Subject: Light CNC plasma cutter for small fabricators

Hello,

We supply small steel fabricators who still cut plate by hand. We'd like to offer them a light CNC plasma cutter: a gantry on floor rails, with its own operator's console. We expect to sell 120 a year.

It works over our slat bed, which stands on the floor between the rails. The bed is 1,500 mm wide and holds the plate's top 100 mm above the floor. The torch must travel 1,400 mm across, 1,200 mm along and at least 150 mm up and down. It should run at 10 m/min in both flat directions and 2.5 m/min vertically, and cut parts true to 0.5 mm either way. Buyers fit their own machine torch: 35 mm barrel, 5 kg with its lead, nozzle 150 mm below its clamp.

Customers start small and grow. The right-hand track must be 5 m long from the first day; the left is 2 m for now and gets lengthened later. The gantry, with all that travels on it, must keep within a 2.6 m width. The console may take 650 x 500 mm of floor and stand 1,500 mm high. For our tail-lift, the machine may weigh 600 kg without torch and plasma source.

The halls are dry but full of cutting dust, and spatter lands on the rails. Cut parts tip up. A torch that hits one at full speed must survive, and the machine must stop by itself. The torch mustn't drop when power fails. There must be an emergency stop at the console and on the gantry, with no restart before a reset. Supply is 220 V single-phase, 1.2 kW at most, IP20.

The maker is a general machine builder with moulding, casting, forging and extrusion suppliers, its own machining, sheet-metal, welding and paint shops, and the usual dealers in drives and controls.

Regards

# The design

**What the torch asks of the axes**

I take 235 kg for the loaded gantry and 36 kg for carriage, lifter and torch; both are estimates. Following a 20 mm radius at 10 m/min needs 0.167²/0.02 = 1.4 m/s²: 330 N along the rails and 50 N across. Running into the end stops brings ½ x 235 x 0.167² = 3.3 J.

**Two rails, two drives**

| Choice | Taken | Alternative | Why it loses |
|---|---|---|---|
| Carrying the torch | beam on both rails | arm from one rail | 353 N at 1.6 m plus 73 kg of arm tips one 90 mm wide rail with 1.2 kN m |
| Driving the gantry | a motor in each truck | left truck only | 330 N at 0.97 m is 320 N m of yaw: 1.45 kN on rollers 220 apart |
| Left track | two box stands | continuous base | stiffer, but has to be replaced or spliced when the track grows |
| Lifting | ball screw, 5 mm lead | rack, 30 mm pinion | ram and torch, about 140 N, turn the pinion with 2.1 N m, the screw with 0.11 |
| Torch release | cones and springs | magnets | magnets gather steel dust |

**Track that can grow**

The rails are T90 lift guide rails, with a 16 mm blade to run on and grip. The right one, 2 x 2.5 m, lies on a 100 x 160 x 4 tube with pads and clips; side screws line it up at the joint and at the far end, where a fishplate and pad wait for the next length. The left one spans 1,525 mm between its stands. With about 650 N on each of two wheels it sags at most 0.4 mm, taken as simply supported.

**Trucks that keep their own forces**

Each truck has two 90 mm steel wheels, 440 apart, on sealed bearings. Four cam followers grip the left blade and steer the gantry. The right truck has two, behind its blade, so its pinion's push is closed within that truck. Scrapers clear both ends.

**Rack drives without backlash at the rack**

All three flat drives share one design: stepper, 5:1 reducer and 20-tooth pinion, module 1.5, on a swinging plate.

| Drive | Rated / peak force | Motor torque at rated / peak, before losses | Motor |
|---|---|---|---|
| Each truck | 600 / 1,200 N | 600 x 0.015 / 5 = 1.8 / 3.6 N m | 8.5 N m |
| Carriage | 450 / 900 N | 1.35 / 2.7 N m | 4.5 N m |

At 10 m/min the motors turn at about 530 rpm. The plate's pivot lies on the pitch line, so the driving force doesn't turn it. The spring gives about 237 N at twice the pinion's lever, or 474 N at the mesh; the peak separating force is 1,200 x tan 20° = 437 N. A 6005 bearing right behind the teeth keeps most of the mesh force off the reducer.

**Beam and carriage**

The beam is a 250 x 200 x 6 tube, 2,140 long. It bends less than 0.03 mm under itself and the carriage, so bending doesn't set its size; the guides do, since its height lets them stand 160 apart. Even with all 353 N at the torch's axis, 360 in front, the upper guide is pulled with only 0.8 kN. A tube isn't straight enough for guides, so they sit on welded strips ground on the beam.

**Lifter and torch holder**

A 24 V gearmotor at 500 rpm drives the screw 1:1, giving 500 x 5 = 2.5 m/min. Its 0.6 N m makes about 680 N at 90% efficiency, against a 400 N rating. The slide runs on two 16 mm rods over a 160 mm stroke. A nozzle 150 below the holder's ring then goes from 6 below the plate's top to 154 above it; with the ring 40 lower it would rise only 114. A 200 mm stroke would only reach deeper into the slats, and would take the 40 mm under the motor that the brake needs.

Through the 6:1 gearhead, the load puts 0.11 / 6 = 0.02 N m on the motor. The motor alone should break away at about 0.027, and the dropped contactor also shorts it, but that is too thin a margin over someone's hands. So the gearmotor has a brake that closes without current and holds 0.2 N m. The safety relay feeds it, so an emergency stop closes it too.

The holder ring rests on three cones under 41 N of spring force. It can lift 15 mm or tilt 7°, which gives 18 mm at the nozzle. Three proximity switches feed one input through an AND box, so a lift, a tilt or a broken lead stops the program.

**Pieces and processes**

At 120 a year, cut, bent and machined pieces need no moulds or patterns.

| Pieces | Material | Process and what it asks |
|---|---|---|
| Beam, rail base | S235 | sawn tube; beam drilled in a jig after welding |
| Guide and rack seats | S235 | sawn bar, welded, ground on the beam |
| Trucks, stands | S235 | laser, bend, weld; axle holes reamed in line afterwards |
| Hood, covers, console | S235 | laser, bend; clinch nuts in thin sheet |
| Drive trays, swing plates | S235 | laser; seats machined |
| Wheels, axles, pinions | C45 | turned; pinion teeth hobbed and hardened |
| Carriage plate | 6061 | laser, counterbored |
| Lifter plates, slide, ram foot, holder arm | 6061 | milled; lifter seats bored in one set-up |
| Ram | C45 | ground bar, hard chromed |
| Holder ring; cones and stop tubes; torch sleeve | 6061; 304; acetal | turned |
| Scrapers | 420 stainless | laser, hardened |

Rails, racks, guides, ball screw, bearings, drives, switches, chains and controls are bought.

**Leads and console**

A 20 mm harness runs from the console through a floor chain to a plug on the beam. Where it crosses open floor beside the track, it lies under a yellow 3 mm steel cover, 27 high and 760 long, which is anchored down. Further chains serve carriage and ram. Two bushed 40 mm holes let the torch's lead through the beam. The console's panel leans back 20° for a standing operator; drivers, supplies and safety relay sit on a plate behind the door.

**Building and servicing it**

Weld, machine and paint first. Lay the track, dress the beam, bolt up the trucks and fit their drive trays from below, then lower the gantry onto the rails. Carriage, lifter, hood, holder, chains and leads follow. The harness's cover goes down last. Running a spring's nuts back lets its pinion swing clear; lifting the lifter's lid bares the belt.

**Check against the brief**

| Target | Verdict |
|---|---|
| 1,400 across, 1,200 along | met: 1,556 and 1,384 between buffers; the limit switches trip slightly earlier |
| 150 vertical | met: the lifter travels 160, and with the ring raised to 404 a nozzle 150 below it stands 404 - 150 - 100 = 154 above the plate; the limit switches trip up to 2 earlier |
| Speeds | to be tested: geared for 10, 10 and 2.5 m/min, but the steppers' torque at 530 rpm isn't known yet |
| Bed 1,500 wide, plate at 100 | met: 1,715 between stand and floor plates; lowered holder stays 122 above the plate |
| Torch, 35 mm and 5 kg | met: 35 mm sleeve; lifter rated 400 N against 140 |
| Parts true to 0.5 mm | to be tested, once reducer backlash, rack pitch and squareness errors are added up |
| Tracks 5 m and 2 m | met: 2 x 2,500 and 2,000; the joint for a longer left track isn't in the model yet, and needs a stand drilled for two rail ends |
| Gantry within 2.6 m | met: about 2,350, from the chain arm to the cross chain's bend with the carriage at the far right |
| Console | met: 554 x 409 x 1,300 over glands, connector and switch, against 650 x 500 x 1,500 |
| 600 kg | about 530 estimated; to be weighed |
| Torch strike | to be tested: stopping takes an estimated 15 mm of the 18 |
| No drop without power | to be tested: the brake holds 0.2 N m against the load's 0.02, ten times as much |
| Emergency stops, reset | met: two buttons in both channels, monitored manual reset |
| 1.2 kW | not shown: the supplies deliver up to 1,120 W before losses, which fits only above 93% efficiency; work out the real draw, or fit a smaller motor supply |
| IP20 | met at the console: air slots 7 mm wide, floor holes 9 mm at most, against 12.5; open at the beam, whose lead bushes, up to 37 wide, must be closed round the leads |
| Dust and spatter | open: scrapers, sealed bearings and the console's filter mats are drawn, but racks and beam guides lie bare and need wipers or covers |

Weak spots still open:

- The brake holds the torch through the lifter's belt, so a torn belt would let it sink. At rest the belt carries only 0.11 / 0.0143 = 8 N, but the cure is a brake on the screw itself.
- With the carriage at its left buffer, the lowered holder passes the switch dog by only 2 mm; the dog must become lower.
- The steppers have no encoders, so a lost step goes unseen until homing; add them unless the torque at 530 rpm proves ample.
- The trucks' mesh springs have only 8% in hand at peak force, which their tolerance can use up; set them 40 long instead of 42.
- Each rail has 1.5 m of rack, so a longer left track needs more rack on both sides.
- The track has no levelling screws; an uneven floor needs packing.

design.py (build123d, millimetres) builds the pieces and their assembly, and ends with product, the parts list, where each made piece names the folder of its shop programs. Its other words: bodies: what moves as one, the first standing still; joins: how the copies of a body hold; joints: a tree, each at 0 in the pose drawn; stops: copies that meet at the end of a range; loops: pins that close a linkage; couples: gears, screws, belts and cables; followers: pushed along until they touch; springs: their two ends; cables: drawn only; order: each copy with the way it comes from, and how far; show: about six seconds of the product at work; stands: false if it is held, hung or bolted down; mounted: what a wall, door or bench holds; yearly: how many are made in a year; spec: the ratings, loads, sizes and flows of such a product; drives: what moves each axis; tools: tool points with their payload. Part 1 of 5:

FILE: design.py
"""Light gantry CNC plasma cutter on floor rails, with its console."""

import math
from functools import cache

from build123d import *


X, Y, Z = Vector(1, 0, 0), Vector(0, 1, 0), Vector(0, 0, 1)
SIDES = (-1, 1)

# Metric screws: coarse pitch, clearance hole, cap head, hexagon socket, counterbore
PITCH = {3: 0.5, 4: 0.7, 5: 0.8, 6: 1.0, 8: 1.25, 10: 1.5, 12: 1.75, 16: 2.0}
CLEAR = {3: 3.4, 4: 4.5, 5: 5.5, 6: 6.6, 8: 9, 10: 11, 12: 13.5}
CAP_D = {3: 5.5, 4: 7, 5: 8.5, 6: 10, 8: 13, 12: 18}
SOCKET = {3: 2.5, 4: 3, 5: 4, 6: 5, 8: 6, 10: 8, 12: 10}
SINK_D = {5: 9.5, 6: 11}
SINK_DEPTH = {5: 5.5, 6: 6.5}
CLINCH_HOLE, CLINCH_D = {4: 5.4, 5: 6.4}, {4: 7.9, 5: 8.7}

# Rails, ISO 7465 T90/B
GAUGE = 1945
RAIL_SEAT, RAIL_H = 180, 75
RAIL_TOP = RAIL_SEAT + RAIL_H
FOOT_W, FOOT_T, WEB_T, BLADE_T, BLADE_H = 90, 9, 10, 16, 42
END_HOLES, END_HOLE_X = (38, 114), 28.6
LEFT_RAIL_Y, LEFT_RAIL_L = -640, 2000
RIGHT_JOINT_Y, RIGHT_RAIL_L = -1095, 2500
RIGHT_ENDS = (RIGHT_JOINT_Y - RIGHT_RAIL_L, RIGHT_JOINT_Y + RIGHT_RAIL_L)

# Base of the right rail
BASE_W, BASE_H, BASE_WALL, BASE_Y = 100, 160, 4, (-3750, 1650)
FLOOR_PLATE, FLOOR_PLATE_T = (200, 150), 8
FLOOR_PLATE_YS = [-430 + 1550 * k for k in (-2, -1, 0, 1)]
PAD_W, PAD_L, PAD_T = 160, 90, 12
JACK_PAD_YS = [RIGHT_JOINT_Y - 205, RIGHT_JOINT_Y + 190, RIGHT_ENDS[1] - 220, RIGHT_ENDS[1] + 190]  # the last pad waits for a further rail
PLAIN_PAD_YS = [-3350, -2400, -1455, -790, 150]
CLIP_X, CLIP_Y, CLIP_W, CLIP_T, CLIP_SPAN = 58, -20, 35, 13, (33, 78)
CLIP_STEP = 70  # the clip bridges from its heel to the rail's foot, which takes over a third of the bolt's pull
JACK_Y, JACK_BLOCK, JACK_Z = 25, (12, 32, 38), 6.5
FISHPLATE_L = 280

# Stands of the left rail
STAND_L, STAND_T, STAND_R = 280, 6, 8
STAND_W, STAND_Y = 260, -580  # centred under the rail like the far one; the lowered holder passes 42 above it
STAND_BAR = 15
BLOCK_W, BLOCK_Y = 220, 1225
STAND_ANCHORS = [(-80, 1), (100, 1)]  # for M8 floor anchors

# End stops and switch dogs
STOP_L, STOP_BAR, STOP_X, STOP_Y = 128, 45, -7.5, sum(END_HOLES) / 2
STOP_BUFFER, STOP_BUFFER_AT = (25, 15), (-12, 31)
STOP_REACH = RIGHT_ENDS[1] - LEFT_RAIL_Y - LEFT_RAIL_L  # brings the far right buffer abreast of the left one
DOG_W, DOG_T, DOG_REACH, DOG_H = 40, 5, 105, 37

# Racks and pinions, module 1.5, 20 degrees
MODULE, PINION_TEETH, PRESSURE_ANGLE, BACKLASH = 1.5, 20, 20, 0.15
TOOTH_PITCH, PINION_R = math.pi * MODULE, MODULE * PINION_TEETH / 2
RACK_W = 17
Y_RACK_TEETH, Y_RACK_Y, Y_RACK_Z = 318, -390, 214
Y_RACK_SCREWS = [50 + 280 * k for k in range(6)]
X_RACK_TEETH, X_RACK_X, X_RACK_Y = 446, -1045, 14
X_RACK_SCREWS, X_RACK_SCREW_IN = [50 + 250 * k for k in range(9)], 6.5
MESH = RACK_W - MODULE + PINION_R

# Rack drive, about the pinion's axis with the rack toward +x
FRAME, FRAME_HOLES, PILOT_D, SHAFT_D = 86, 69.6, 73, 14  # NEMA 34
REDUCER_L, REDUCER_RATIO, REDUCER_SHAFT_L = 68, 5, 40
Y_MOTOR_L, X_MOTOR_L = 118, 80
PINION_DROP, PINION_FACE, PINION_L, TOOTH_LEAD_IN, SET_SCREW_Z = 63, 21, 52, 1, 43
PINION_BEARING = (25, 47, 12, 32)  # 6005, right behind the teeth: it takes the mesh force off the reducer
HUB_D = PINION_BEARING[0] + 0.01
HOUSING_D, HOUSING_FLANGE_T, HOUSING_LIP = 55, 6.3, (64, 2)
KEY_W, KEY_L, KEY_Z, KEYWAY_TO = 5, 25, 25, 9.3  # DIN 6885
SWING_T, SWING_STOCK, SWING_LIFT, SWING_FOLLOW = 11.5, 12, 3, 1
PIVOT, TAIL = (PINION_R, 62), (50, -62)
PIVOT_D, PIVOT_FLANGE_D, PIVOT_BORE, PIVOT_BUSH_L, PIVOT_PLAY = 12, 19, 8.5, 17, 0.1
MESH_SPRING_D, MESH_SPRING_WIRE, MESH_SPRING_COILS, MESH_SPRING_L, MESH_SPRING_FREE = 18, 3, 8, 42, 50
TAIL_EDGE, POST_X, POST_T, POST_W, POST_H = 35, -43, 8, 24, 28
SPRING_STUD_L, SPRING_NUT_H, JAM_NUT_H, SPRING_SEAT = 70, 6.8, 4, (8.4, 16, 1.6)
SPRING_NUT_X = TAIL_EDGE - MESH_SPRING_L - SPRING_SEAT[2] - SPRING_NUT_H  # run back to the post, the nuts let the pinion swing clear with the spring slack
HOUSING_HOLE_D, SUNK_D = 64, 13.5
MOTOR_PLUG, HOME_PLUG = (18, 30), (10, 24)

# Trucks, about the rail's head under the truck's middle
TRUCK_Y, TRUCK_W, TRUCK_L, TRUCK_TOP_L = 150, 195, 620, 360
TRUCK_BOTTOM, NOSE_TOP, TRUCK_TOP = -13, 143, 275
SIDE_T, NOSE_T, NOSE_R, DECK_T = 8, 5, 5, 12
TRUCK_IN = TRUCK_W / 2 - SIDE_T
NOSE_COVER_W, NOSE_COVER_Z, NOSE_COVER_T = 180, (-3, 135), 2
NOSE_SCREWS = [(s * 70, z) for s in SIDES for z in (17, 116)]
SCRAPER_W, SCRAPER_H, SCRAPER_T, SCRAPER_GAP = 80, 28, 3, 0.5
SCRAPER_SCREWS = [(s * 30, 15) for s in SIDES]
WHEEL_D, WHEEL_W, WHEEL_Y, WHEEL_LIP = 90, 40, 220, 5
AXLE_D, AXLE_THREAD, AXLE_THREAD_L = 25, 16, 30
AXLE_SOCKET, AXLE_SOCKET_L, AXLE_PILOT_L = 12, 10, 14  # a hexagon key holds the axle against its nut
WHEEL_BEARING = (AXLE_D, 52, 15, 33.6)  # 6205
CLIP_GROOVE = (55, 2.15)  # DIN 472
AXLE_WASHER = (17, 40, 6)  # DIN 7349
SPACER_D, SPACER_BORE, SPACER_PLAY = 32, 26, 0.4
SPACER_L = TRUCK_IN - WHEEL_BEARING[2] - SPACER_PLAY
TRAY_Z, TRAY_T, TRAY_L, CROSS_BAR = 2, 8, 314, (30, 15)
TRAY_SCREWS = [(s * 65, e * (TRAY_L - CROSS_BAR[0]) / 2) for s in SIDES for e in SIDES]
ROLLER_D, ROLLER_W, ROLLER_Y, ROLLER_SEAT_D = 32, 14, 110, 15
ROLLER_RIB, ROLLER_COLLAR_L, ROLLER_STUD_L, ROLLER_WASHER, ROLLER_PRELOAD = 0.6, 11, 25, (15, 28, 2.5), 0.02
ROLLERS = [(s * ((BLADE_T + ROLLER_D) / 2 - ROLLER_PRELOAD), e * ROLLER_Y) for s in SIDES for e in SIDES]
LUG_W, LUG_T, LUG_Y, LUG_Z = 25, 20, 143, -44
HOME_SWITCH, HOME_GAP, SENSOR_L = (-17, -88), 1, 50
Y_PINION_X = -BLADE_T / 2 - MESH
BEAM_BOLTS = [(s * 60, y) for s in SIDES for y in (-100, 50)]
BEAM_DOWELS, DOWEL_SEAT_D = [(-25, -100), (25, 50)], 9.97
LOCK_WASHER = (13, 19.5, 2)
DECK_WAYS, WAY_D = [(-18, -25), (18, -25)], 25

# Roller-lever limit switches
SWITCH_W, SWITCH_H, SWITCH_L, LEVER_L, LEVER_ROLLER_D = 28, 25, 59, 40, 17
SWITCH_HOLES = [(20, -9.5), (52, 9.5)]
Y_SWITCH_Y, Y_SWITCH_Z, Y_SWITCH_WAY_Z = 275, 7, 108
SWITCH_WAY_D, SWITCH_PLUG = 10, (15, 18)
X_SWITCH_X, X_SWITCH_WAY_X, X_LEVER_TILT, LEVER_SWING = 893, 1001, 25, 50

# Beam: x from its middle, y from the guides' seats, z from the tube's underside
BEAM_L, BEAM_D, BEAM_H, BEAM_WALL, BEAM_R = 2140, 250, 200, 6, 12  # EN 10219
SEAT_T, SEAT_STOCK = 5.6, 6  # strips under guides and rack, ground on the welded beam, which is too long for the mill
RACK_SEAT_W, RACK_SEAT_Y = 20, 22
BEAM_FOOT_T, BEAM_FOOT_STOCK = 10, 12
BEAM_FRONT, BEAM_MID, BEAM_BACK = SEAT_T, SEAT_T + BEAM_D / 2, SEAT_T + BEAM_D
BEAM_ON = TRUCK_TOP + BEAM_FOOT_T
BEAM_Z = RAIL_TOP + BEAM_ON
END_WINDOW, END_COVER, END_COVER_T = (180, 130), (224, 174), 2
END_SCREWS = [(s * 100, e * 76) for s in SIDES for e in SIDES]
GUIDE_L, GUIDE_W, GUIDE_H, GUIDE_ROD_D, GUIDE_PITCH, GUIDE_ZS = 1750, 30, 18, 8, 50, (15, 175)
GUIDE_LINE = (1.5, 0.5)
GUIDE_SCREWS = [GUIDE_PITCH * k for k in range(-17, 18)]
BLOCK_L, BLOCK_H, BLOCK_TOP, BLOCK_X = 60, 56, 28, 55
BLOCK_HOLES = [(s * 20, e * 22) for s in SIDES for e in SIDES]
BEAM_WAY_X = 129
TORCH_WAY_D, TORCH_WAY_IN, TORCH_WAY_OUT = 40, (45, 30), (-20, 180)  # the torch and its lead go in by the left cover and out by the top
BEAM_STOP_AT, BEAM_STOP_HOLE_D = (990, 120), 22.5
PLUG_AT, PLUG_SIZE, PLUG_ENTRY = (174, 62), (93, 43, 101), 81
PLUG_HOLES = [(s * 41.5, e * 16) for s in SIDES for e in SIDES]
BEAM_EARTH = (-1030, 140)

# Carriage and lifter: x from the carriage's middle, y from the beam's face, heights from the floor
CARRIAGE_X = -62
PLATE_W, PLATE_T, PLATE_Z = 170, 12, (492, 988)
PLATE_FACE = -BLOCK_TOP - PLATE_T
COVER_T, COVER_R, COVER_Y, COVER_SCREW_ZS = 2, 16, -130, (635, 800, 960)
X_BUFFER, X_BUFFER_Z = (15, 10), 508
GUARD_W, GUARD_Y, GUARD_Z, GUARD_NOTCH = 140, -285, (785, 965), (112, 70, 45)
SHELF_T, SHELF_Y, SHELF_SCREWS = 12, 100, (-40, 0, 40)
SHELF_TOP = BEAM_Z + BEAM_H + SEAT_T + 1 + PINION_DROP - SWING_T
X_PINION_Y = X_RACK_Y + MESH
HOOD_T, HOOD_Z, HOOD_Y, HOOD_KNEE = 3, (817, 1136), 225, (60, 1030)
HOOD_W = PLATE_W + 2 * COVER_T
HOOD_SLOTS, HOOD_SLOT, HOOD_SLOT_Y = [915 + 18.5 * k for k in range(10)], (60, 8), 45
HOOD_SCREWS = [(s * 65, z) for s in SIDES for z in (850, 970)]
SOCKET_AT, SOCKET_HOLE_D = (58, -100), 16.2
LID_W, LID_SCREW_X = 167, 60

# Inside the lifter
LOW_PLATE_Z, LOW_PLATE_T, HIGH_PLATE_Z, HIGH_PLATE_T = 494, 16, 935, 20
LIFTER_Y, LIFTER_SCREW_X = COVER_Y + COVER_T + 0.5, 55
ROD_D, RODS, ROD_SEAT = 16, [(s * 60, -80) for s in SIDES], 10
BUSH_D, BUSH_L = 28, 37  # LM16UU
KEEPER, KEEPER_T, KEEPER_HOLES = (34, 54), 2, [(0, -22), (0, 22)]
COLLAR_D, COLLAR_L, COLLAR_SLIT, COLLAR_SCREW = 34, 13, 1.5, (12.5, -5, 6.5)
SLIDE_W, SLIDE_Y, SLIDE_H, SLIDE_Z = 160, (-124, -42), 76, 690
Z_RANGE = (-155, 5)  # a nozzle 150 below the ring goes from 6 below the plate's top to 154 above it
SCREW_AT, SCREW_D, SCREW_LEAD = (0, -62), 16, 5
NUT_D, NUT_L, NUT_FLANGE, NUT_PCD = 28, 32, (48, 40, 10), 38  # SFU1605
TOP_BEARING, FOOT_BEARING = (12, 28, 8, 17.1), (10, 26, 8, 15.1)  # 6001, 6000
FOOT_SEAT_D = FOOT_BEARING[1] - 0.02
TOP_SEAT, RETAINER_T, RETAINER_X = 15.8, 2, 22
LOCK_NUT, SCREW_THREAD_L = (12, 21, 7.6), 8.5
GEARMOTOR_AT, GEARMOTOR_D, GEARMOTOR_L, GEARMOTOR_SINK, GEARMOTOR_PCD = (27, -98), 52, 115, 12, 42
LIFT_BRAKE = (48, 40)  # under the motor, just clear of the raised slide
PULLEY_D, PULLEY_Z, PULLEY_BORE, BELT_W, BELT_T = 28, 964, 8, 9, 1.5  # HTD 3M, 30 teeth
RAM_D, RAM_Y, RAM_SEAT, RAM_HOLE_X = 30, -103, 30, 8
RAM_PIN_D, RAM_PIN_L, RAM_PIN_Y = 8, 16, -9
MICRO_X, MICRO_SIZE, MICRO_HOLES = -55, (28, 16, 10), [(s * 11.1, -s * 5.15) for s in SIDES]  # on the diagonal that clears the shelf's screws
MICRO_ZS = (SLIDE_Z + Z_RANGE[0] - 10, SLIDE_Z + SLIDE_H + Z_RANGE[1] + 10)
LEAD_CLIPS, LEAD_CLIP_PIN_D, LEAD_CLIP_RISE = [(-81, z) for z in (770, 610)], 3.2, 3.5
LIFTER_WAYS = [(s * 60, -110) for s in SIDES]

# Ram foot, chain channel and torch holder
BOOT_D, BOOT_NECK_D, BOOT_L = 48, 40, 46
TORCH_Y, TORCH_D = -360, 35
ARM_Z, ARM_T, ARM_W, ARM_END_Y, ARM_BORE_D = 383, 15, 64, -172, 50
ARM_SCREWS = [(s * 20, y) for s in SIDES for y in (-242, -188)]
RAM_FOOT_Z, RAM_FOOT_H, RAM_FOOT_W, RAM_FOOT_SEAT = ARM_Z + ARM_T, 37, 80, 20
RAM_FOOT_TOP = RAM_FOOT_Z + RAM_FOOT_H
RAM_L = SLIDE_Z + RAM_SEAT - RAM_FOOT_TOP + RAM_FOOT_SEAT
CHANNEL_W, CHANNEL_Y, CHANNEL_T, CHANNEL_H, CHANNEL_TONGUE = 88, (-255, -205), 3, 345, (70, 42)
CHANNEL_SLOTS, CHANNEL_SLOT = [(s * 20, z) for s in SIDES for z in (85, 245)], (90, 13)
CHANNEL_TIES, CHANNEL_TIE_D = [(-245, z) for z in (20, 38)], 6
CHANNEL_FOOT_T, CHANNEL_SCREWS = 5, [(s * 22, -226) for s in SIDES]
SPLITTER_Z, SPLITTER_T, SPLITTER_HOLES = 165, 11, (-18, 18)
RING_D, RING_T, RING_GAP, CLAMP_D, RING_H, FITTING_R = 120, 12, 1, 72, 47, 48
RING_Z = ARM_Z + ARM_T + RING_GAP
NOTCH_D, NOTCH_H, NOTCH_R, NOTCH_ANGLES = 16, 4, 64, range(0, 360, 60)
SLEEVE_D, SLEEVE_PLAY, SLEEVE_FLANGE, SLEEVE_SLIT = 48, 0.1, (60, 4), 5
CLAMP_SCREW_Z, CLAMP_SCREW_ANGLES = 32, (285, 315)
CONE_D, CONE_SEAT, CONE_COLLAR, CONE_ANGLES = 8, 10, (11, 0.5), (60, 180, 300)
SPRING_ANGLES, SENSOR_ANGLES = (30, 150, 270), (90, 210, 330)
FLOAT, FLOAT_HOLE_D = 15, 11  # the ring tilts 7 degrees on its rim: 18 at a nozzle 150 below it
SENSOR_GAP, TARGET_D, TARGET_L = 1.2, 10, 16  # the sensors lie back in the ring, over steel pins
HOLD_SPRING_D, HOLD_SPRING_WIRE, HOLD_SPRING_COILS, HOLD_SPRING_L, HOLD_SPRING_FREE = 10, 1, 13, 34, 47
STOP_TUBE_D, STOP_FLANGE_D, STOP_FLANGE_T = 7.2, 16, 1.5
HOLD_SPRING_Z = RING_T + STOP_FLANGE_T

# Drag chains, 35 x 75 series
LINK_PITCH, LINK_H, LINK_W, LINK_IN, LINK_BEND = 68, 54, 100, 76, 32
CHAIN_PIN_D, CHAIN_END_L, CHAIN_LIFT, CHAIN_CAMBER = 20, 85, 1, 1.2
BAR_PANEL = (12, 50, 1.5)
CHAIN_FLOOR_HOLES = [(62, s * 24) for s in SIDES]
CHAIN_END_HOLES = [(s * 44, e * 16) for s in SIDES for e in SIDES]
X_CHAIN_X, X_CHAIN_Y, X_CHAIN_END_Z = 153.5, 160, 1094
Y_CHAIN_X, Y_CHAIN_Y = -BEAM_L / 2 - END_COVER_T - PLUG_ENTRY, BEAM_BACK
Z_CHAIN_Y = 95
CHAIN_ARM_T, CHAIN_ARM_H, CHAIN_ARM_SCREWS = 5, 70, [(-1035, PLUG_AT[1]), (-985, PLUG_AT[1])]

# Cover of the harness on the floor, in line with the y chain
HARNESS_COVER_Y, HARNESS_COVER_T, HARNESS_COVER_LINE = (-680, 80), 3, [(46, 3), (27, 3), (17, 27)]
HARNESS_COVER_ANCHORS = [(-38, y) for y in (-620, -300, 20)]  # for M8 floor anchors, on the side away from the stand

# Console, about the middle of its front edge on the floor
CONSOLE_AT, CONSOLE_W, CONSOLE_D, CONSOLE_T, CONSOLE_FOOT = (-1555, -1052, 0), 480, 385, 2, (40, 15)
CONSOLE_IN = CONSOLE_W / 2 - CONSOLE_T
PANEL_Z, PANEL_L, PANEL_LEAN = 760, 552, 20
PANEL = Plane(origin=(0, 0, PANEL_Z), x_dir=X, z_dir=(-Y).rotate(Axis.X, -PANEL_LEAN))
PANEL_TOP = PANEL.from_local_coords((0, PANEL_L))
CONSOLE_FRONT = [(0, CONSOLE_FOOT[1]), (0, PANEL_Z), (PANEL_TOP.Y, PANEL_TOP.Z), (228, 1300), (322, 1275)]
CONSOLE_BACK = [CONSOLE_FRONT[-1], (168, 758), (168, 620), (CONSOLE_D, 510), (CONSOLE_D, CONSOLE_FOOT[1])]
CONSOLE_FLOOR_T, CONSOLE_FEET = 3, [(s * 212, y) for s in SIDES for y in (28, CONSOLE_D - 28)]
DOOR_W, DOOR_Z, DOOR_DEPTH, DOOR_T, DOOR_PROUD, DOOR_GAP = 440, (35, 645), 18, 1.5, 1, 3
HINGE_AT, HINGE_PIN_D, DOOR_LUG, DOOR_SWING = (208, 9), 6, (42, 14, 6), 114
HINGE_PIN_L, HINGE_SEAT_D, HINGE_PLAY = 16, 5.97, 1.5
LOCK_AT = (-165, 358)
SELECTOR_AT, LAMP_AT, PANEL_HOLE_D = (190, 694), (198, 740), 22
MAINS_AT, HARNESS_AT, HARNESS_D = (100, 204), (105, 104), 20
STOP_BUTTON_AT, SOURCE_SOCKET_AT, FAN_AT, FAN_HOLES = (90, 720), (105, 150), (190, 330), 105
RESET_AT, OUTLET_AT, AIR_FILTER = (90, 660), (-100, 689), (122, 10)
SEAL_W, SEAL_T, SEAL_END_X = 12, 6, 194
CONSOLE_ANCHORS = [(s * 120, 60) for s in SIDES]  # for M8 floor anchors
CONTROLLER, CONTROLLER_V, CONTROLLER_BOX = (308, 406, 14), 254, (270, 366, 55)
CONTROLLER_HOLES = [(s * 145, e * 194) for s in SIDES for e in SIDES]
SCREEN, SCREEN_V, KEYPAD, KEYPAD_V = (222, 164), 78, (250, 148), -96
HEIGHT_UNIT, HEIGHT_UNIT_V, HEIGHT_UNIT_BOX = (236, 76, 3), 505, (204, 58, 85)
HEIGHT_UNIT_HOLES = [(s * 111, e * 31) for s in SIDES for e in SIDES]

# Inside the console, about the face of the gear plate
GEAR_PLATE, GEAR_PLATE_Z, GEAR_PLATE_Y = (400, 430, 2), 270, CONSOLE_D - 18
GEAR_PLATE_HOLES = [(s * 190, e * 205) for s in SIDES for e in SIDES]
DRIVERS, DRIVER, DRIVER_HOLES = [(x, 120) for x in (-155, -90, -25)], (57, 132, 97), [(0, -72), (0, 72)]
SUPPLY_AT, SUPPLY, SUPPLY_HOLES = (152, 80), (62, 215, 115), [(0, -114), (0, 114)]
FILTER_AT, FILTER, FILTER_HOLES = (62, 10), (50, 64, 40), [(0, -39), (0, 39)]
BOARD_AT, BOARD, BOARD_CORNER, BOARD_LIFT = (62, 140), (90, 100, 1.6), 2, 6
BOARD_TERMINALS = {"supply": (-26, -42), "safety relay": (0, -42), "contactor": (26, -42), "harness": (-37, 0), "controller": (0, 42), "plasma source": (37, 0)}
BOARD_HOLES = [(s * 40, e * 45) for s in SIDES for e in SIDES]
DIN_V, DIN_L, DIN_HOLES = -135, 360, [(-172, 0), (172, 0)]
BREAKER_U, CONTACTOR_U, LOW_SUPPLY_U, SAFETY_U, TERMINALS_U = 140, 85, 20, -18, -92
BREAKER, CONTACTOR, LOW_SUPPLY, SAFETY, TERMINALS = (36, 82, 72), (45, 78, 86), (40, 125, 113), (22.5, 99, 114), (120, 60, 55)
GEAR_EARTH, FLOOR_EARTH, DOOR_EARTH = (-180, -40), (170, 70), (9, 120)


def at(point, way=Z, toward=None):
    """A place at point, with its z along way and its x toward."""
    return Plane(origin=Vector(point), x_dir=toward, z_dir=way).location


def level(points, z):
    return [(x, y, z) for x, y in points]


def upright(points, y):
    return [(x, y, z) for x, z in points]


def square(side):
    return [(s * side / 2, e * side / 2) for s in SIDES for e in SIDES]


def polar(radius, angles, centre=(0, 0)):
    return [(centre[0] + radius * math.cos(math.radians(a)), centre[1] + radius * math.sin(math.radians(a))) for a in angles]


def shifted(points, by):
    return [(x + by[0], y + by[1]) for x, y in points]


def about(size, middle=0):
    return middle - size / 2, middle + size / 2


def outline(*corners):
    """A sketch through corners (x, y) or (x, y, radius)."""
    with BuildSketch() as sketch:
        Polygon(*[c[:2] for c in corners], align=None)
        for x, y, *radius in corners:
            if radius:
                fillet(sketch.vertices().sort_by_distance((x, y, 0))[0], radius[0])
    return sketch.sketch


def oblong(x, y, radius):
    return outline((x[0], y[0], radius), (x[1], y[0], radius), (x[1], y[1], radius), (x[0], y[1], radius))


def turn_at(corners, k):
    """Positive where a line of corners turns left."""
    return (Vector(corners[k]) - Vector(corners[k - 1])).cross(Vector(corners[k + 1]) - Vector(corners[k])).Z


def strip(corners, thickness, radius):
    """The section of a bent sheet: one face runs through corners, and the metal lies to its left."""
    lefts = [Z.cross(Vector(b) - Vector(a)).normalized() for a, b in zip(corners, corners[1:])]
    near, far = [], []
    for k, (corner, a, b) in enumerate(zip(corners, lefts[:1] + lefts, lefts + lefts[-1:])):
        across = Vector(corner) + (a + b) * (thickness / (1 + a.dot(b)))
        radii = [] if k in (0, len(corners) - 1) else [radius + thickness, radius][::1 if turn_at(corners, k) > 0 else -1]
        near.append((*corner, *radii[:1]))
        far.append((across.X, across.Y, *radii[1:]))
    return outline(*near, *far[::-1])


def slab(sketch, plane, span, mode=Mode.ADD):
    extrude(plane.offset(min(span)) * sketch, abs(span[1] - span[0]), dir=plane.z_dir, mode=mode)


def block(x, y, z, mode=Mode.ADD):
    with Locations((min(x), min(y), min(z))):
        Box(*(abs(b - a) for a, b in (x, y, z)), align=Align.MIN, mode=mode)


def barrel(d, points, way, length, mode=Mode.ADD):
    with Locations(*[at(p, way) for p in points]):
        Cylinder(d / 2, length, align=(Align.CENTER, Align.CENTER, Align.MIN), mode=mode)


def disc(d, z, mode=Mode.ADD):
    barrel(d, [(0, 0, min(z))], Z, abs(z[1] - z[0]), mode)


def bore(d, points, way, depth):
    barrel(d, points, way, depth, Mode.SUBTRACT)


def blind_thread(d, points, way, depth):
    bore(d, points, way, depth)
    bore(d - PITCH[d], points, way, depth + 3 * PITCH[d])


def counterbore(d, points, way, depth):
    bore(CLEAR[d], points, way, depth)
    bore(SINK_D[d], points, way, SINK_DEPTH[d])


def countersink(d, points, way):
    with Locations(*[at(p, way) for p in points]):
        Cone(d / 2, 0, d / 2, align=(Align.CENTER, Align.CENTER, Align.MIN), mode=Mode.SUBTRACT)


def seat(d, points, way, depth):
    """A bored seat with a lead-in."""
    bore(d, points, way, depth)
    with Locations(*[at(p, way) for p in points]):
        Cone(d / 2 + 0.5, d / 2, 0.5, align=(Align.CENTER, Align.CENTER, Align.MIN), mode=Mode.SUBTRACT)


def hexagon(across_flats, z, mode=Mode.ADD):
    with BuildSketch() as sketch:
        RegularPolygon(across_flats / 2, 6, major_radius=False)
    slab(sketch.sketch, Plane.XY, z, mode)


def slots(places, size, plane, span, angle=0):
    with BuildSketch() as sketch:
        with Locations(*places):
            SlotOverall(*size, rotation=angle)
    slab(sketch.sketch, plane, span, Mode.SUBTRACT)


def turned(*profile, mode=Mode.ADD):
    """A solid of revolution about z through (diameter, z)."""
    revolve(Plane.XZ * outline(*[(d / 2, z) for d, z in profile]), Axis.Z, mode=mode)


# ---------------------------------------------------------------- standard parts


@cache
def make_cap_screw(d, length):
    with BuildPart() as part:
        disc(d, (-length, 0))
        disc(CAP_D[d], (0, d))
        hexagon(SOCKET[d], (0.45 * d, d), Mode.SUBTRACT)
    return part.part


@cache
def make_button_screw(d, length):
    with BuildPart() as part:
        turned((0, -length), (d, -length), (d, 0), (1.9 * d, 0), (1.9 * d, 0.08 * d), (1.6 * d, 0.3 * d), (0.8 * d, 0.55 * d), (0, 0.55 * d))
        hexagon(0.6 * d, (0.15 * d, d), Mode.SUBTRACT)
    return part.part


@cache
def make_sunk_screw(d, length):
    with BuildPart() as part:
        turned((0, -length), (d, -length), (d, -0.62 * d), (2.24 * d, 0), (0, 0))
        hexagon(SOCKET[d] - 1, (-0.4 * d, 0), Mode.SUBTRACT)
    return part.part


@cache
def make_bolt(length):
    with BuildPart() as part:
        disc(10, (-length, 0))
        hexagon(16, (0, 6.4))
    return part.part


@cache
def make_set_screw(d, length):
    with BuildPart() as part:
        disc(d, (-length, 0))
        hexagon(d / 2, (-2, 0), Mode.SUBTRACT)
    return part.part


@cache
def make_nut(d, across_flats, height):
    with BuildPart() as part:
        hexagon(across_flats, (0, height))
        disc(d, (0, height), Mode.SUBTRACT)
    return part.part


@cache
def make_ring(bore_d, outer_d, height):
    with BuildPart() as part:
        disc(outer_d, (0, height))
        disc(bore_d, (0, height), Mode.SUBTRACT)
    return part.part


@cache
def make_clinch_nut(d):
    with BuildPart() as part:
        turned((d, -0.9), (CLINCH_HOLE[d], -0.9), (CLINCH_HOLE[d], 0), (CLINCH_D[d], 0), (CLINCH_D[d], 2), (d, 2))
    return part.part


def make_axle_nut():
    with BuildPart() as part:
        hexagon(24, (0, 14.8))
        turned((19.2, 14.8), (22.6, 14.8), (22.6, 18), (19.2, 19.6), (AXLE_THREAD, 19.6), (AXLE_THREAD, 14.8))
        disc(AXLE_THREAD, (0, 14.8), Mode.SUBTRACT)
    return part.part


@cache
def make_pin(d, z0, z1):
    with BuildPart() as part:
        disc(d, (z0, z1))
    return part.part


def make_inner_ring(bearing):
    return make_ring(bearing[0], bearing[3], bearing[2])


def make_outer_ring(bearing):
    return make_ring(bearing[3] + 0.1, bearing[1], bearing[2])


def make_buffer(size, stud_d, stud_l):
    with BuildPart() as part:
        disc(size[0], (0, size[1]))
        fillet(part.edges().sort_by(Axis.Z)[-1], 2)
        disc(stud_d, (-stud_l, 0))
    return part.part


def make_grommet(hole_d, wall):
    with BuildPart() as part:
        turned((hole_d - 3, 1.5), (hole_d + 5, 1.5), (hole_d + 5, 0), (hole_d + 0.04, 0), (hole_d + 0.04, -wall), (hole_d - 3, -wall))
    return part.part


def make_lead_plug(d, length):
    """A keyed plug on its unit's socket, with its coupling ring."""
    with BuildPart() as part:
        turned((0, 0), (d, 0), (d, length / 3), (d - 2, length / 3), (d - 2, length - 5), (d - 5, length), (0, length))
    return part.part


def make_gland(thread_d, cable_d, across_flats, height):
    with BuildPart() as part:
        disc(thread_d, (-11, 0))
        hexagon(across_flats, (0, 4))
        turned((0, 4), (across_flats - 2, 4), (across_flats - 2, 0.7 * height), (cable_d + 6, height), (0, height))
        disc(cable_d + 0.4, (-11, height), Mode.SUBTRACT)
    return part.part


# ---------------------------------------------------------------- rails and their supports


def end_holes(end, ways):
    return [(s * END_HOLE_X, end + way * y) for way in ways for y in END_HOLES for s in SIDES]


def make_rail(length, rack_y, stop_holes=()):
    half = [(FOOT_W / 2, 0), (FOOT_W / 2, FOOT_T), (WEB_T / 2, FOOT_T, 4), (WEB_T / 2, RAIL_H - BLADE_H - 3), (BLADE_T / 2, RAIL_H - BLADE_H), (BLADE_T / 2, RAIL_H)]
    with BuildPart() as part:
        slab(outline(*half, *[(-x, *rest) for x, *rest in half[::-1]]), Plane.XZ, (-length, 0))
        bore(CLEAR[10], level([*end_holes(0, [1]), *end_holes(length, [-1]), *stop_holes], 0), Z, FOOT_T)
        counterbore(5, [(BLADE_T / 2, rack_y + y, Y_RACK_Z + RACK_W / 2 - RAIL_SEAT) for y in Y_RACK_SCREWS], -X, BLADE_T)
    return part.part


def make_right_rail():
    return make_rail(RIGHT_RAIL_L, Y_RACK_Y - RIGHT_JOINT_Y, [(-END_HOLE_X, LEFT_RAIL_Y + y - RIGHT_JOINT_Y) for y in END_HOLES])


def rack_outline(teeth):
    lean = math.tan(math.radians(PRESSURE_ANGLE)) * MODULE
    tip, root = TOOTH_PITCH / 4 + lean, TOOTH_PITCH / 4 - 1.25 * lean
    floor = 2.25 * MODULE - RACK_W
    tooth = [(floor, root), (-RACK_W, tip), (-RACK_W, TOOTH_PITCH - tip), (floor, TOOTH_PITCH - root)]
    flanks = [(x, y + k * TOOTH_PITCH) for k in range(teeth) for x, y in tooth]
    return outline((0, 0), (0, teeth * TOOTH_PITCH), (floor, teeth * TOOTH_PITCH), *flanks[::-1], (floor, 0))


def make_y_rack():
    with BuildPart() as part:
        slab(rack_outline(Y_RACK_TEETH), Plane.XY, (0, RACK_W))
        bore(5, [(0, y, RACK_W / 2) for y in Y_RACK_SCREWS], -X, 11)
    return part.part


def make_x_rack():
    with BuildPart() as part:
        slab(rack_outline(X_RACK_TEETH), Plane.XY, (0, RACK_W))
        counterbore(5, [(-X_RACK_SCREW_IN, y, RACK_W) for y in X_RACK_SCREWS], -Z, RACK_W)
    return part.part


def box_section(width, height, wall, radius, plane, span):
    slab(oblong(about(width), about(height), radius), plane, span)
    slab(oblong(about(width - 2 * wall), about(height - 2 * wall), radius - wall), plane, span, Mode.SUBTRACT)


def make_rail_base():
    with BuildPart() as part:
        box_section(BASE_W, BASE_H, BASE_WALL, 2 * BASE_WALL, Plane.XZ, (-BASE_Y[0], -BASE_Y[1]))
    return part.part


def make_floor_plate():
    with BuildPart() as part:
        slab(oblong(about(FLOOR_PLATE[0]), about(FLOOR_PLATE[1]), 4), Plane.XY, (0, FLOOR_PLATE_T))
        bore(CLEAR[12], [(s * 78, s * 45, 0) for s in SIDES], Z, FLOOR_PLATE_T)  # for M12 floor anchors
    return part.part


def make_rail_pad():
    with BuildPart() as part:
        block(about(PAD_W), about(PAD_L), (-PAD_T, 0))
        bore(10, [(s * CLIP_X, CLIP_Y, 0) for s in SIDES], -Z, PAD_T)
    return part.part


def make_stop_pad():
    """Takes the bolts of the near right stop, which also pin the rail to its base lengthwise."""
    with BuildPart() as part:
        block(about(FOOT_W), about(STOP_L), (-PAD_T, 0))
        bore(10, [(-END_HOLE_X, y - STOP_Y, 0) for y in END_HOLES], -Z, PAD_T)
    return part.part


def make_fishplate():
    with BuildPart() as part:
        slab(oblong(about(FOOT_W), about(FISHPLATE_L), 4), Plane.XY, (-PAD_T, 0))
        bore(10, level(end_holes(0, SIDES), 0), -Z, PAD_T)
    return part.part


def make_rail_clip():
    with BuildPart() as part:
        block(CLIP_SPAN, about(CLIP_W), (0, FOOT_T + CLIP_T))
        block((0, CLIP_STEP), about(CLIP_W), (0, FOOT_T), Mode.SUBTRACT)
        bore(CLEAR[10], [(CLIP_X, 0, 0)], Z, FOOT_T + CLIP_T)
    return part.part


def make_jack_block():
    with BuildPart() as part:
        block((0, JACK_BLOCK[0]), about(JACK_BLOCK[1]), (-PAD_T, JACK_BLOCK[2] - PAD_T))
        bore(10, [(0, 0, JACK_Z)], X, JACK_BLOCK[0])
    return part.part


def stand_shell(span):
    """The upper half of a stand, open downward from z = 0."""
    half = STAND_L / 2
    slab(strip([(half, 0), (half, RAIL_SEAT / 2), (-half, RAIL_SEAT / 2), (-half, 0)], STAND_T, STAND_R), Plane.YZ, span)


def make_stand_top():
    with BuildPart() as part:
        stand_shell(about(STAND_W))
        slab(oblong((-110, -58), (-104, 45), 6), Plane.XY, (80, 90), Mode.SUBTRACT)
        slab(oblong((66, 160), (-43, 79), 6), Plane.XY, (80, 90), Mode.SUBTRACT)
        slab(oblong((-68, 88), (-20, 56), 6), Plane.XZ, (-140, -130), Mode.SUBTRACT)
        bore(CLEAR[10], level(end_holes(LEFT_RAIL_Y - STAND_Y, [1]), RAIL_SEAT / 2), -Z, STAND_T)
    return part.part


def make_stand_bottom():
    with BuildPart() as part:
        stand_shell(about(STAND_W))
        for y in ((-104, -10), (12, 104)):
            slab(oblong(about(STAND_W - 2 * STAND_BAR), y, 6), Plane.XY, (80, 90), Mode.SUBTRACT)
        slab(oblong((-68, 88), (-20, 56), 6), Plane.XZ, (130, 140), Mode.SUBTRACT)
        bore(CLEAR[8], level(STAND_ANCHORS, RAIL_SEAT / 2), -Z, STAND_T)
    return part.part


def make_block_shell():
    with BuildPart() as part:
        stand_shell(about(BLOCK_W))
        bore(CLEAR[10], level(end_holes(LEFT_RAIL_Y + LEFT_RAIL_L - BLOCK_Y, [-1]), RAIL_SEAT / 2), -Z, STAND_T)
    return part.part


def make_block_end():
    with BuildPart() as part:
        slab(oblong(about(STAND_L - 2 * STAND_T), about(RAIL_SEAT - 2 * STAND_T), STAND_R + 1), Plane.YZ, (-STAND_T, 0))
        slab(oblong(about(110), about(70), 4), Plane.YZ, (-STAND_T, 0), Mode.SUBTRACT)
    return part.part


def stop_bar(ends):
    block(about(STOP_BAR, STOP_X), ends, (0, STOP_BAR))
    bore(CLEAR[10], [(0, y - STOP_Y, 0) for y in END_HOLES], Z, STOP_BAR)
    blind_thread(6, upright([STOP_BUFFER_AT], ends[0]), Y, 10)


def make_end_stop():
    with BuildPart() as part:
        stop_bar(about(STOP_L))
        blind_thread(6, upright([STOP_BUFFER_AT], STOP_L / 2), -Y, 10)
    return part.part


def make_long_stop():
    with BuildPart() as part:
        stop_bar((-STOP_L / 2 - STOP_REACH, STOP_L / 2))
    return part.part


def make_switch_dog():
    with BuildPart() as part:
        slab(strip([(-16, 0), (DOG_REACH, 0), (DOG_REACH, DOG_H)], DOG_T, DOG_T), Plane.XZ, about(DOG_W))
        bore(CLEAR[10], [(0, 0, 0)], Z, DOG_T)
    return part.part


# ---------------------------------------------------------------- rack drive


def make_reducer():
    with BuildPart() as part:
        for z in ((0, 14), (REDUCER_L - 20, REDUCER_L)):
            slab(oblong(about(FRAME), about(FRAME), 6), Plane.XY, z)
        disc(80, (0, REDUCER_L))
        disc(PILOT_D - 0.04, (-3, 0))
        for d, z in ((SHAFT_D + 0.1, (-3, 4)), (50.1, (4, 30.5)), (34.1, (30.5, 40.1)), (26.1, (40, REDUCER_L)), (PILOT_D, (REDUCER_L - 2, REDUCER_L))):
            disc(d, z, Mode.SUBTRACT)
        bore(6, level(square(FRAME_HOLES), 0), Z, 12)
        bore(5, level(square(FRAME_HOLES), REDUCER_L), -Z, 13)
    return part.part


def make_reducer_output():
    with BuildPart() as part:
        disc(SHAFT_D - 0.01, (-REDUCER_SHAFT_L, 5))
        disc(50, (4.05, 30.4))
        block((KEYWAY_TO - KEY_W - 0.3, SHAFT_D), about(KEY_W - 0.03), (KEY_Z - PINION_DROP, KEY_Z + KEY_L - PINION_DROP), Mode.SUBTRACT)
    return part.part


def make_key():
    with BuildPart() as part:
        block((KEYWAY_TO - KEY_W - 0.3, KEYWAY_TO - 0.3), about(KEY_W), (0, KEY_L))
    return part.part


def make_reducer_input():
    with BuildPart() as part:
        disc(34, (30.55, 40))
        disc(26, (40, REDUCER_L - 4))
        disc(SHAFT_D, (34, REDUCER_L), Mode.SUBTRACT)
        block((0, KEYWAY_TO), about(KEY_W), (34, REDUCER_L), Mode.SUBTRACT)
    return part.part


def make_stepper(length):
    with BuildPart() as part:
        slab(oblong(about(FRAME), about(FRAME), 6), Plane.XY, (0, length))
        for x, y in square(FRAME - 10):
            block(about(19, x), about(19, y), (10, length), Mode.SUBTRACT)
        disc(PILOT_D - 0.04, (-1.6, 0))
        disc(SHAFT_D + 0.1, (-2, 12), Mode.SUBTRACT)
        disc(48.1, (11.95, length - 11.95), Mode.SUBTRACT)
        bore(CLEAR[5], level(square(FRAME_HOLES), 0), Z, 10)
    return part.part


def make_rotor(length):
    with BuildPart() as part:
        disc(SHAFT_D - 0.01, (-32, 12))
        disc(48, (12, length - 12))
        block((0, KEYWAY_TO - 0.3), about(KEY_W - 0.02), (-30, -5))
    return part.part


def pinion_outline():
    """Involute teeth, the first on +x."""
    alpha = math.radians(PRESSURE_ANGLE)
    base, tip, root = PINION_R * math.cos(alpha), PINION_R + MODULE, PINION_R - 1.25 * MODULE

    def half_width(r):
        roll = math.acos(min(base / r, 1))
        return math.degrees((TOOTH_PITCH / 2 - BACKLASH) / (2 * PINION_R) + math.tan(alpha) - alpha - math.tan(roll) + roll)

    step = 360 / PINION_TEETH
    with BuildSketch() as sketch:
        with BuildLine():
            for k in range(PINION_TEETH):
                flanks = [[polar(r, [k * step + s * half_width(r)])[0] for r in (root, base, PINION_R, tip)] for s in SIDES]
                for flank in flanks:
                    Line(*flank[:2])
                    ThreePointArc(*flank[1:])
                RadiusArc(flanks[0][3], flanks[1][3], -tip)
                RadiusArc(flanks[1][0], polar(root, [(k + 1) * step - half_width(root)])[0], -root)
        make_face()
    return sketch.sketch


def pinion_profile(hub_d=HUB_D):
    """The blank, from the hub's end to the lead-in that lets the teeth down past the rack."""
    tip_d, lead = 2 * (PINION_R + MODULE), TOOTH_LEAD_IN
    return [(hub_d - 1.6, PINION_L), (hub_d, PINION_L - 0.8), (hub_d, PINION_FACE), (tip_d - 2 * lead, PINION_FACE), (tip_d, PINION_FACE - lead), (tip_d, lead), (tip_d - 2 * lead, 0)]


def make_pinion():
    with BuildPart() as part:
        slab(pinion_outline(), Plane.XY, (0, PINION_L))
        turned((0, PINION_L), *pinion_profile(), (0, 0), mode=Mode.INTERSECT)
        disc(SHAFT_D, (0, PINION_L), Mode.SUBTRACT)
        countersink(SHAFT_D + 1, [(0, 0, PINION_L)], -Z)
        block((0, KEYWAY_TO), about(KEY_W), (0, PINION_L), Mode.SUBTRACT)
        bore(5, [(0, 0, SET_SCREW_Z)], Y, HUB_D)
    return part.part


def housing_profile():
    """Its flange is pressed into the bore that centres the reducer; the bearing's outer ring floats in it."""
    d, bore_d, lip = PILOT_D + 0.06, PINION_BEARING[1], HOUSING_LIP[1]
    low, top = SWING_T - PINION_DROP + PINION_FACE, lip + HOUSING_FLANGE_T
    outside = [(HOUSING_D - 1, low), (HOUSING_D, low + 0.5), (HOUSING_D, lip), (d - 1, lip), (d, lip + 0.5), (d, top)]
    inside = [(bore_d, low), (bore_d, top - 1), (bore_d + 2, top)]
    return outside, inside


def make_pinion_housing():
    outside, inside = housing_profile()
    with BuildPart() as part:
        turned(*outside, *inside[::-1])
    return part.part


TAIL_ARM = Vector(TAIL) - Vector(PIVOT)
TAIL_ENDS = [Vector(PIVOT) + TAIL_ARM.rotate(Axis.Z, angle) for angle in (-SWING_FOLLOW, SWING_LIFT)]
TAIL_TRAVEL = TAIL_ENDS[1] - TAIL_ENDS[0]
TAIL_SLOT, TAIL_SLOT_AT = (TAIL_TRAVEL.length + PIVOT_D + 0.6, PIVOT_D + 0.8), TAIL_ENDS[0] + TAIL_TRAVEL / 2
TAIL_SLOT_ANGLE = math.degrees(math.atan2(TAIL_TRAVEL.Y, TAIL_TRAVEL.X))
STUD_END = PIVOT[0] + (TAIL_EDGE - PIVOT[0] + (TAIL_ARM.Y - 4) * math.sin(math.radians(SWING_LIFT))) / math.cos(math.radians(SWING_LIFT))


def make_swing_plate():
    """Both faces and both bushes are fitted with MoS2 grease, and greased again with the racks."""
    edge, tail = FRAME / 2, TAIL[0] + 19
    with BuildPart() as part:
        slab(outline((-edge, -46, 5), (TAIL_EDGE, -46, 6), (TAIL_EDGE, -77, 3), (tail, -77, 5), (tail, -20, 10), (46, 46, 10), (30, 76, 8), (0, 76, 8), (-edge, 46, 8)), Plane.XY, (0, SWING_T))
        seat(PILOT_D, [(0, 0, SWING_T)], -Z, SWING_T - HOUSING_LIP[1])
        disc(HOUSING_LIP[0], (0, SWING_T), Mode.SUBTRACT)
        bore(PIVOT_D, [(*PIVOT, 0)], Z, SWING_T)
        slots([TAIL_SLOT_AT], TAIL_SLOT, Plane.XY, (0, SWING_T), TAIL_SLOT_ANGLE)
        bore(CLEAR[6], level(square(FRAME_HOLES), 0), Z, SWING_T)
        countersink(SUNK_D, level(square(FRAME_HOLES), 0), Z)
    return part.part


def pivot_bush_profile():
    d, flange = PIVOT_D - 0.05, SWING_T + PIVOT_PLAY
    return [(d - 0.6, 0), (d, 0.3), (d, flange), (PIVOT_FLANGE_D, flange), (PIVOT_FLANGE_D, PIVOT_BUSH_L)]


def make_pivot_bush():
    with BuildPart() as part:
        turned((PIVOT_BORE, 0), *pivot_bush_profile(), (PIVOT_BORE, PIVOT_BUSH_L))
    return part.part


def make_spring_post():
    with BuildPart() as part:
        block((POST_X, POST_X + POST_T), about(POST_W, TAIL[1]), (-TRAY_T, POST_H - TRAY_T))
        bore(8, [(POST_X, TAIL[1], SWING_T / 2)], X, POST_T)
    return part.part


def make_mesh_spring():
    return make_ring(MESH_SPRING_D - 2 * MESH_SPRING_WIRE, MESH_SPRING_D, MESH_SPRING_L)


def drive_seat(plane, thickness):
    """What a rack drive needs in the plate whose top face is plane."""
    down = -plane.z_dir
    bore(HOUSING_HOLE_D, [plane.origin], down, thickness)
    bore(8, [plane.from_local_coords(p) for p in (PIVOT, TAIL)], down, thickness)
    y0, y1 = about(POST_W, TAIL[1])
    slab(outline((POST_X, y0), (TAIL_EDGE + 1, y0, 4), (TAIL_EDGE + 1, y1, 4), (POST_X, y1)), plane, (-thickness, 0), Mode.SUBTRACT)


# ---------------------------------------------------------------- trucks

Y_DRIVE = Plane.XY.offset(TRAY_Z + TRAY_T).shift_origin((Y_PINION_X, 0, TRAY_Z + TRAY_T))
NOSE_LINE = [(-TRUCK_TOP_L / 2, TRUCK_TOP), (-TRUCK_L / 2, NOSE_TOP), (-TRUCK_L / 2, TRUCK_BOTTOM)]


def truck_side(axle_hole_d):
    half = [NOSE_LINE[0], (*NOSE_LINE[1], NOSE_R + NOSE_T), NOSE_LINE[2]]
    slab(outline(*half, *[(-y, *rest) for y, *rest in half[::-1]]), Plane.YZ, about(SIDE_T))
    bore(axle_hole_d, [(-SIDE_T / 2, e * WHEEL_Y, WHEEL_D / 2) for e in SIDES], X, SIDE_T)


def make_outer_side():
    with BuildPart() as part:
        truck_side(AXLE_THREAD)
        slab(oblong(about(280), (28, 170), 8), Plane.YZ, about(SIDE_T), Mode.SUBTRACT)
    return part.part


def make_inner_side():
    with BuildPart() as part:
        truck_side(AXLE_D)
        bore(4, [(-SIDE_T / 2, e * Y_SWITCH_Y - v, Y_SWITCH_Z + u) for e in SIDES for u, v in SWITCH_HOLES], X, SIDE_T)
        bore(SWITCH_WAY_D, [(-SIDE_T / 2, e * Y_SWITCH_Y, Y_SWITCH_WAY_Z) for e in SIDES], X, SIDE_T)
    return part.part


def make_deck():
    with BuildPart() as part:
        block(about(2 * TRUCK_IN), about(TRUCK_TOP_L - 8), (-DECK_T, 0))
        bore(CLEAR[12], level(BEAM_BOLTS, 0), -Z, DECK_T)
        bore(DOWEL_SEAT_D, level(BEAM_DOWELS, 0), -Z, DECK_T)
        bore(WAY_D, level(DECK_WAYS, 0), -Z, DECK_T)
    return part.part

def make_nose():
    face = -TRUCK_L / 2
    with BuildPart() as part:
        slab(strip(NOSE_LINE, NOSE_T, NOSE_R), Plane.YZ, about(2 * TRUCK_IN))
        slab(oblong(about(110), (34, 108), 8), Plane.XZ, (-face - NOSE_T, -face), Mode.SUBTRACT)
        slab(oblong(about(100), (-30, 3), 4), Plane.XZ, (-face - NOSE_T, -face), Mode.SUBTRACT)
        bore(5, upright(NOSE_SCREWS + SCRAPER_SCREWS, face), Y, NOSE_T)
    return part.part


def make_nose_cover():
    with BuildPart() as part:
        slab(oblong(about(NOSE_COVER_W), NOSE_COVER_Z, 2), Plane.XZ, (0, NOSE_COVER_T))
        slab(oblong(about(BLADE_T + 12), (-10, 3), 2), Plane.XZ, (0, NOSE_COVER_T), Mode.SUBTRACT)
        bore(CLEAR[5], upright(NOSE_SCREWS + SCRAPER_SCREWS, 0), -Y, NOSE_COVER_T)
    return part.part


def make_scraper():
    with BuildPart() as part:
        slab(oblong(about(SCRAPER_W), (SCRAPER_GAP, SCRAPER_H), 1.5), Plane.XZ, (0, SCRAPER_T))
        slots(SCRAPER_SCREWS, (8, CLEAR[5]), Plane.XZ, (0, SCRAPER_T), 90)
    return part.part


def make_cross_bar():
    with BuildPart() as part:
        block(about(2 * TRUCK_IN), about(CROSS_BAR[0]), (0, CROSS_BAR[1]))
        bore(8, [(x, 0, 0) for x, y in TRAY_SCREWS if y > 0], Z, CROSS_BAR[1])
    return part.part


def make_drive_tray():
    with BuildPart() as part:
        slab(oblong(about(2 * TRUCK_IN - 1), about(TRAY_L), 4), Plane.XY, (TRAY_Z, TRAY_Z + TRAY_T))
        drive_seat(Y_DRIVE, TRAY_T)
        bore(CLEAR[8], level(TRAY_SCREWS, TRAY_Z), Z, TRAY_T)
        bore(ROLLER_SEAT_D, level(ROLLERS, TRAY_Z), Z, TRAY_T)
        bore(8, level([HOME_SWITCH], TRAY_Z), Z, TRAY_T)
    return part.part


def make_stop_lug():
    with BuildPart() as part:
        block(about(LUG_W), about(LUG_T), (LUG_Z, TRAY_Z))
    return part.part


def make_roller_stud():
    with BuildPart() as part:
        disc(23, (-ROLLER_W - 2 * ROLLER_RIB, -ROLLER_W - ROLLER_RIB - 0.05))
        disc(16, (-ROLLER_W - 2 * ROLLER_RIB, 0))
        disc(23, (0.05 - ROLLER_RIB, 0))
        disc(ROLLER_SEAT_D - 0.02, (0, ROLLER_COLLAR_L))
        disc(12, (0, ROLLER_STUD_L))
    return part.part


def wheel_profile():
    half, d = WHEEL_W / 2, WHEEL_BEARING[1] - 0.01
    lip = WHEEL_LIP - half
    groove = lip + 2 * WHEEL_BEARING[2]
    outside = [(WHEEL_D - 2, half), (WHEEL_D, half - 1), (WHEEL_D, 1 - half), (WHEEL_D - 2, -half)]
    inside = [(d + 1, half), (d, half - 0.5), (d, lip), (d - 6, lip), (d - 6, -half)]
    return outside, inside, groove


def make_wheel():
    outside, inside, groove = wheel_profile()
    with BuildPart() as part:
        turned(*inside, *outside[::-1])
        disc(CLIP_GROOVE[0], (groove, groove + CLIP_GROOVE[1]), Mode.SUBTRACT)
    return part.part


def make_circlip():
    with BuildPart() as part:
        disc(CLIP_GROOVE[0] - 0.1, (0, 2))
        disc(46, (0, 2), Mode.SUBTRACT)
        block((0, 30), about(10), (0, 2), Mode.SUBTRACT)
    return part.part


def axle_profile():
    """From the threaded end, by a pilot and a shoulder for the outer side, to the plain end that floats in the inner side."""
    d, pilot_d, shoulder, relief = AXLE_D - 0.03, AXLE_THREAD - 0.03, TRUCK_W - SIDE_T, TRUCK_W - 1
    end = relief + AXLE_THREAD_L
    return [(AXLE_THREAD - 3, end), (AXLE_THREAD, end - 1.5), (AXLE_THREAD, relief + 3), (AXLE_THREAD - 3, relief + 3), (AXLE_THREAD - 3, relief),
            (pilot_d, relief), (pilot_d, shoulder), (d - 1, shoulder), (d, shoulder - 0.5), (d, 1), (d - 2, 0)]


def make_axle():
    profile = axle_profile()
    with BuildPart() as part:
        turned((0, profile[0][1]), *profile, (0, profile[-1][1]))
        disc(AXLE_SOCKET + 0.2, (0, AXLE_PILOT_L), Mode.SUBTRACT)
        hexagon(AXLE_SOCKET, (0, AXLE_SOCKET_L), Mode.SUBTRACT)
    return part.part


def make_wheel_spacer():
    return make_ring(SPACER_BORE, SPACER_D, SPACER_L)


def make_limit_switch():
    with BuildPart() as part:
        block((11, SWITCH_L), about(SWITCH_W), (0, SWITCH_H))
        fillet(part.edges().filter_by(Axis.X).group_by(Axis.Z)[-1], 2)
        block((-10, 11), about(21), (2, SWITCH_H))
        disc(7.1, (12, SWITCH_H), Mode.SUBTRACT)
        disc(11.1, (11.95, 16.05), Mode.SUBTRACT)
        bore(CLEAR[4], level(SWITCH_HOLES, 0), Z, SWITCH_H)
    return part.part


def make_switch_lever():
    with BuildPart() as part:
        disc(11, (12, 16))
        disc(7, (16, 29))
        with BuildSketch(Plane.XY.offset(29)):
            SlotCenterPoint((-LEVER_L / 2, 0), (0, 0), 10)
        extrude(amount=3)
        barrel(LEVER_ROLLER_D, [(-LEVER_L, 0, 32)], Z, 7)
    return part.part
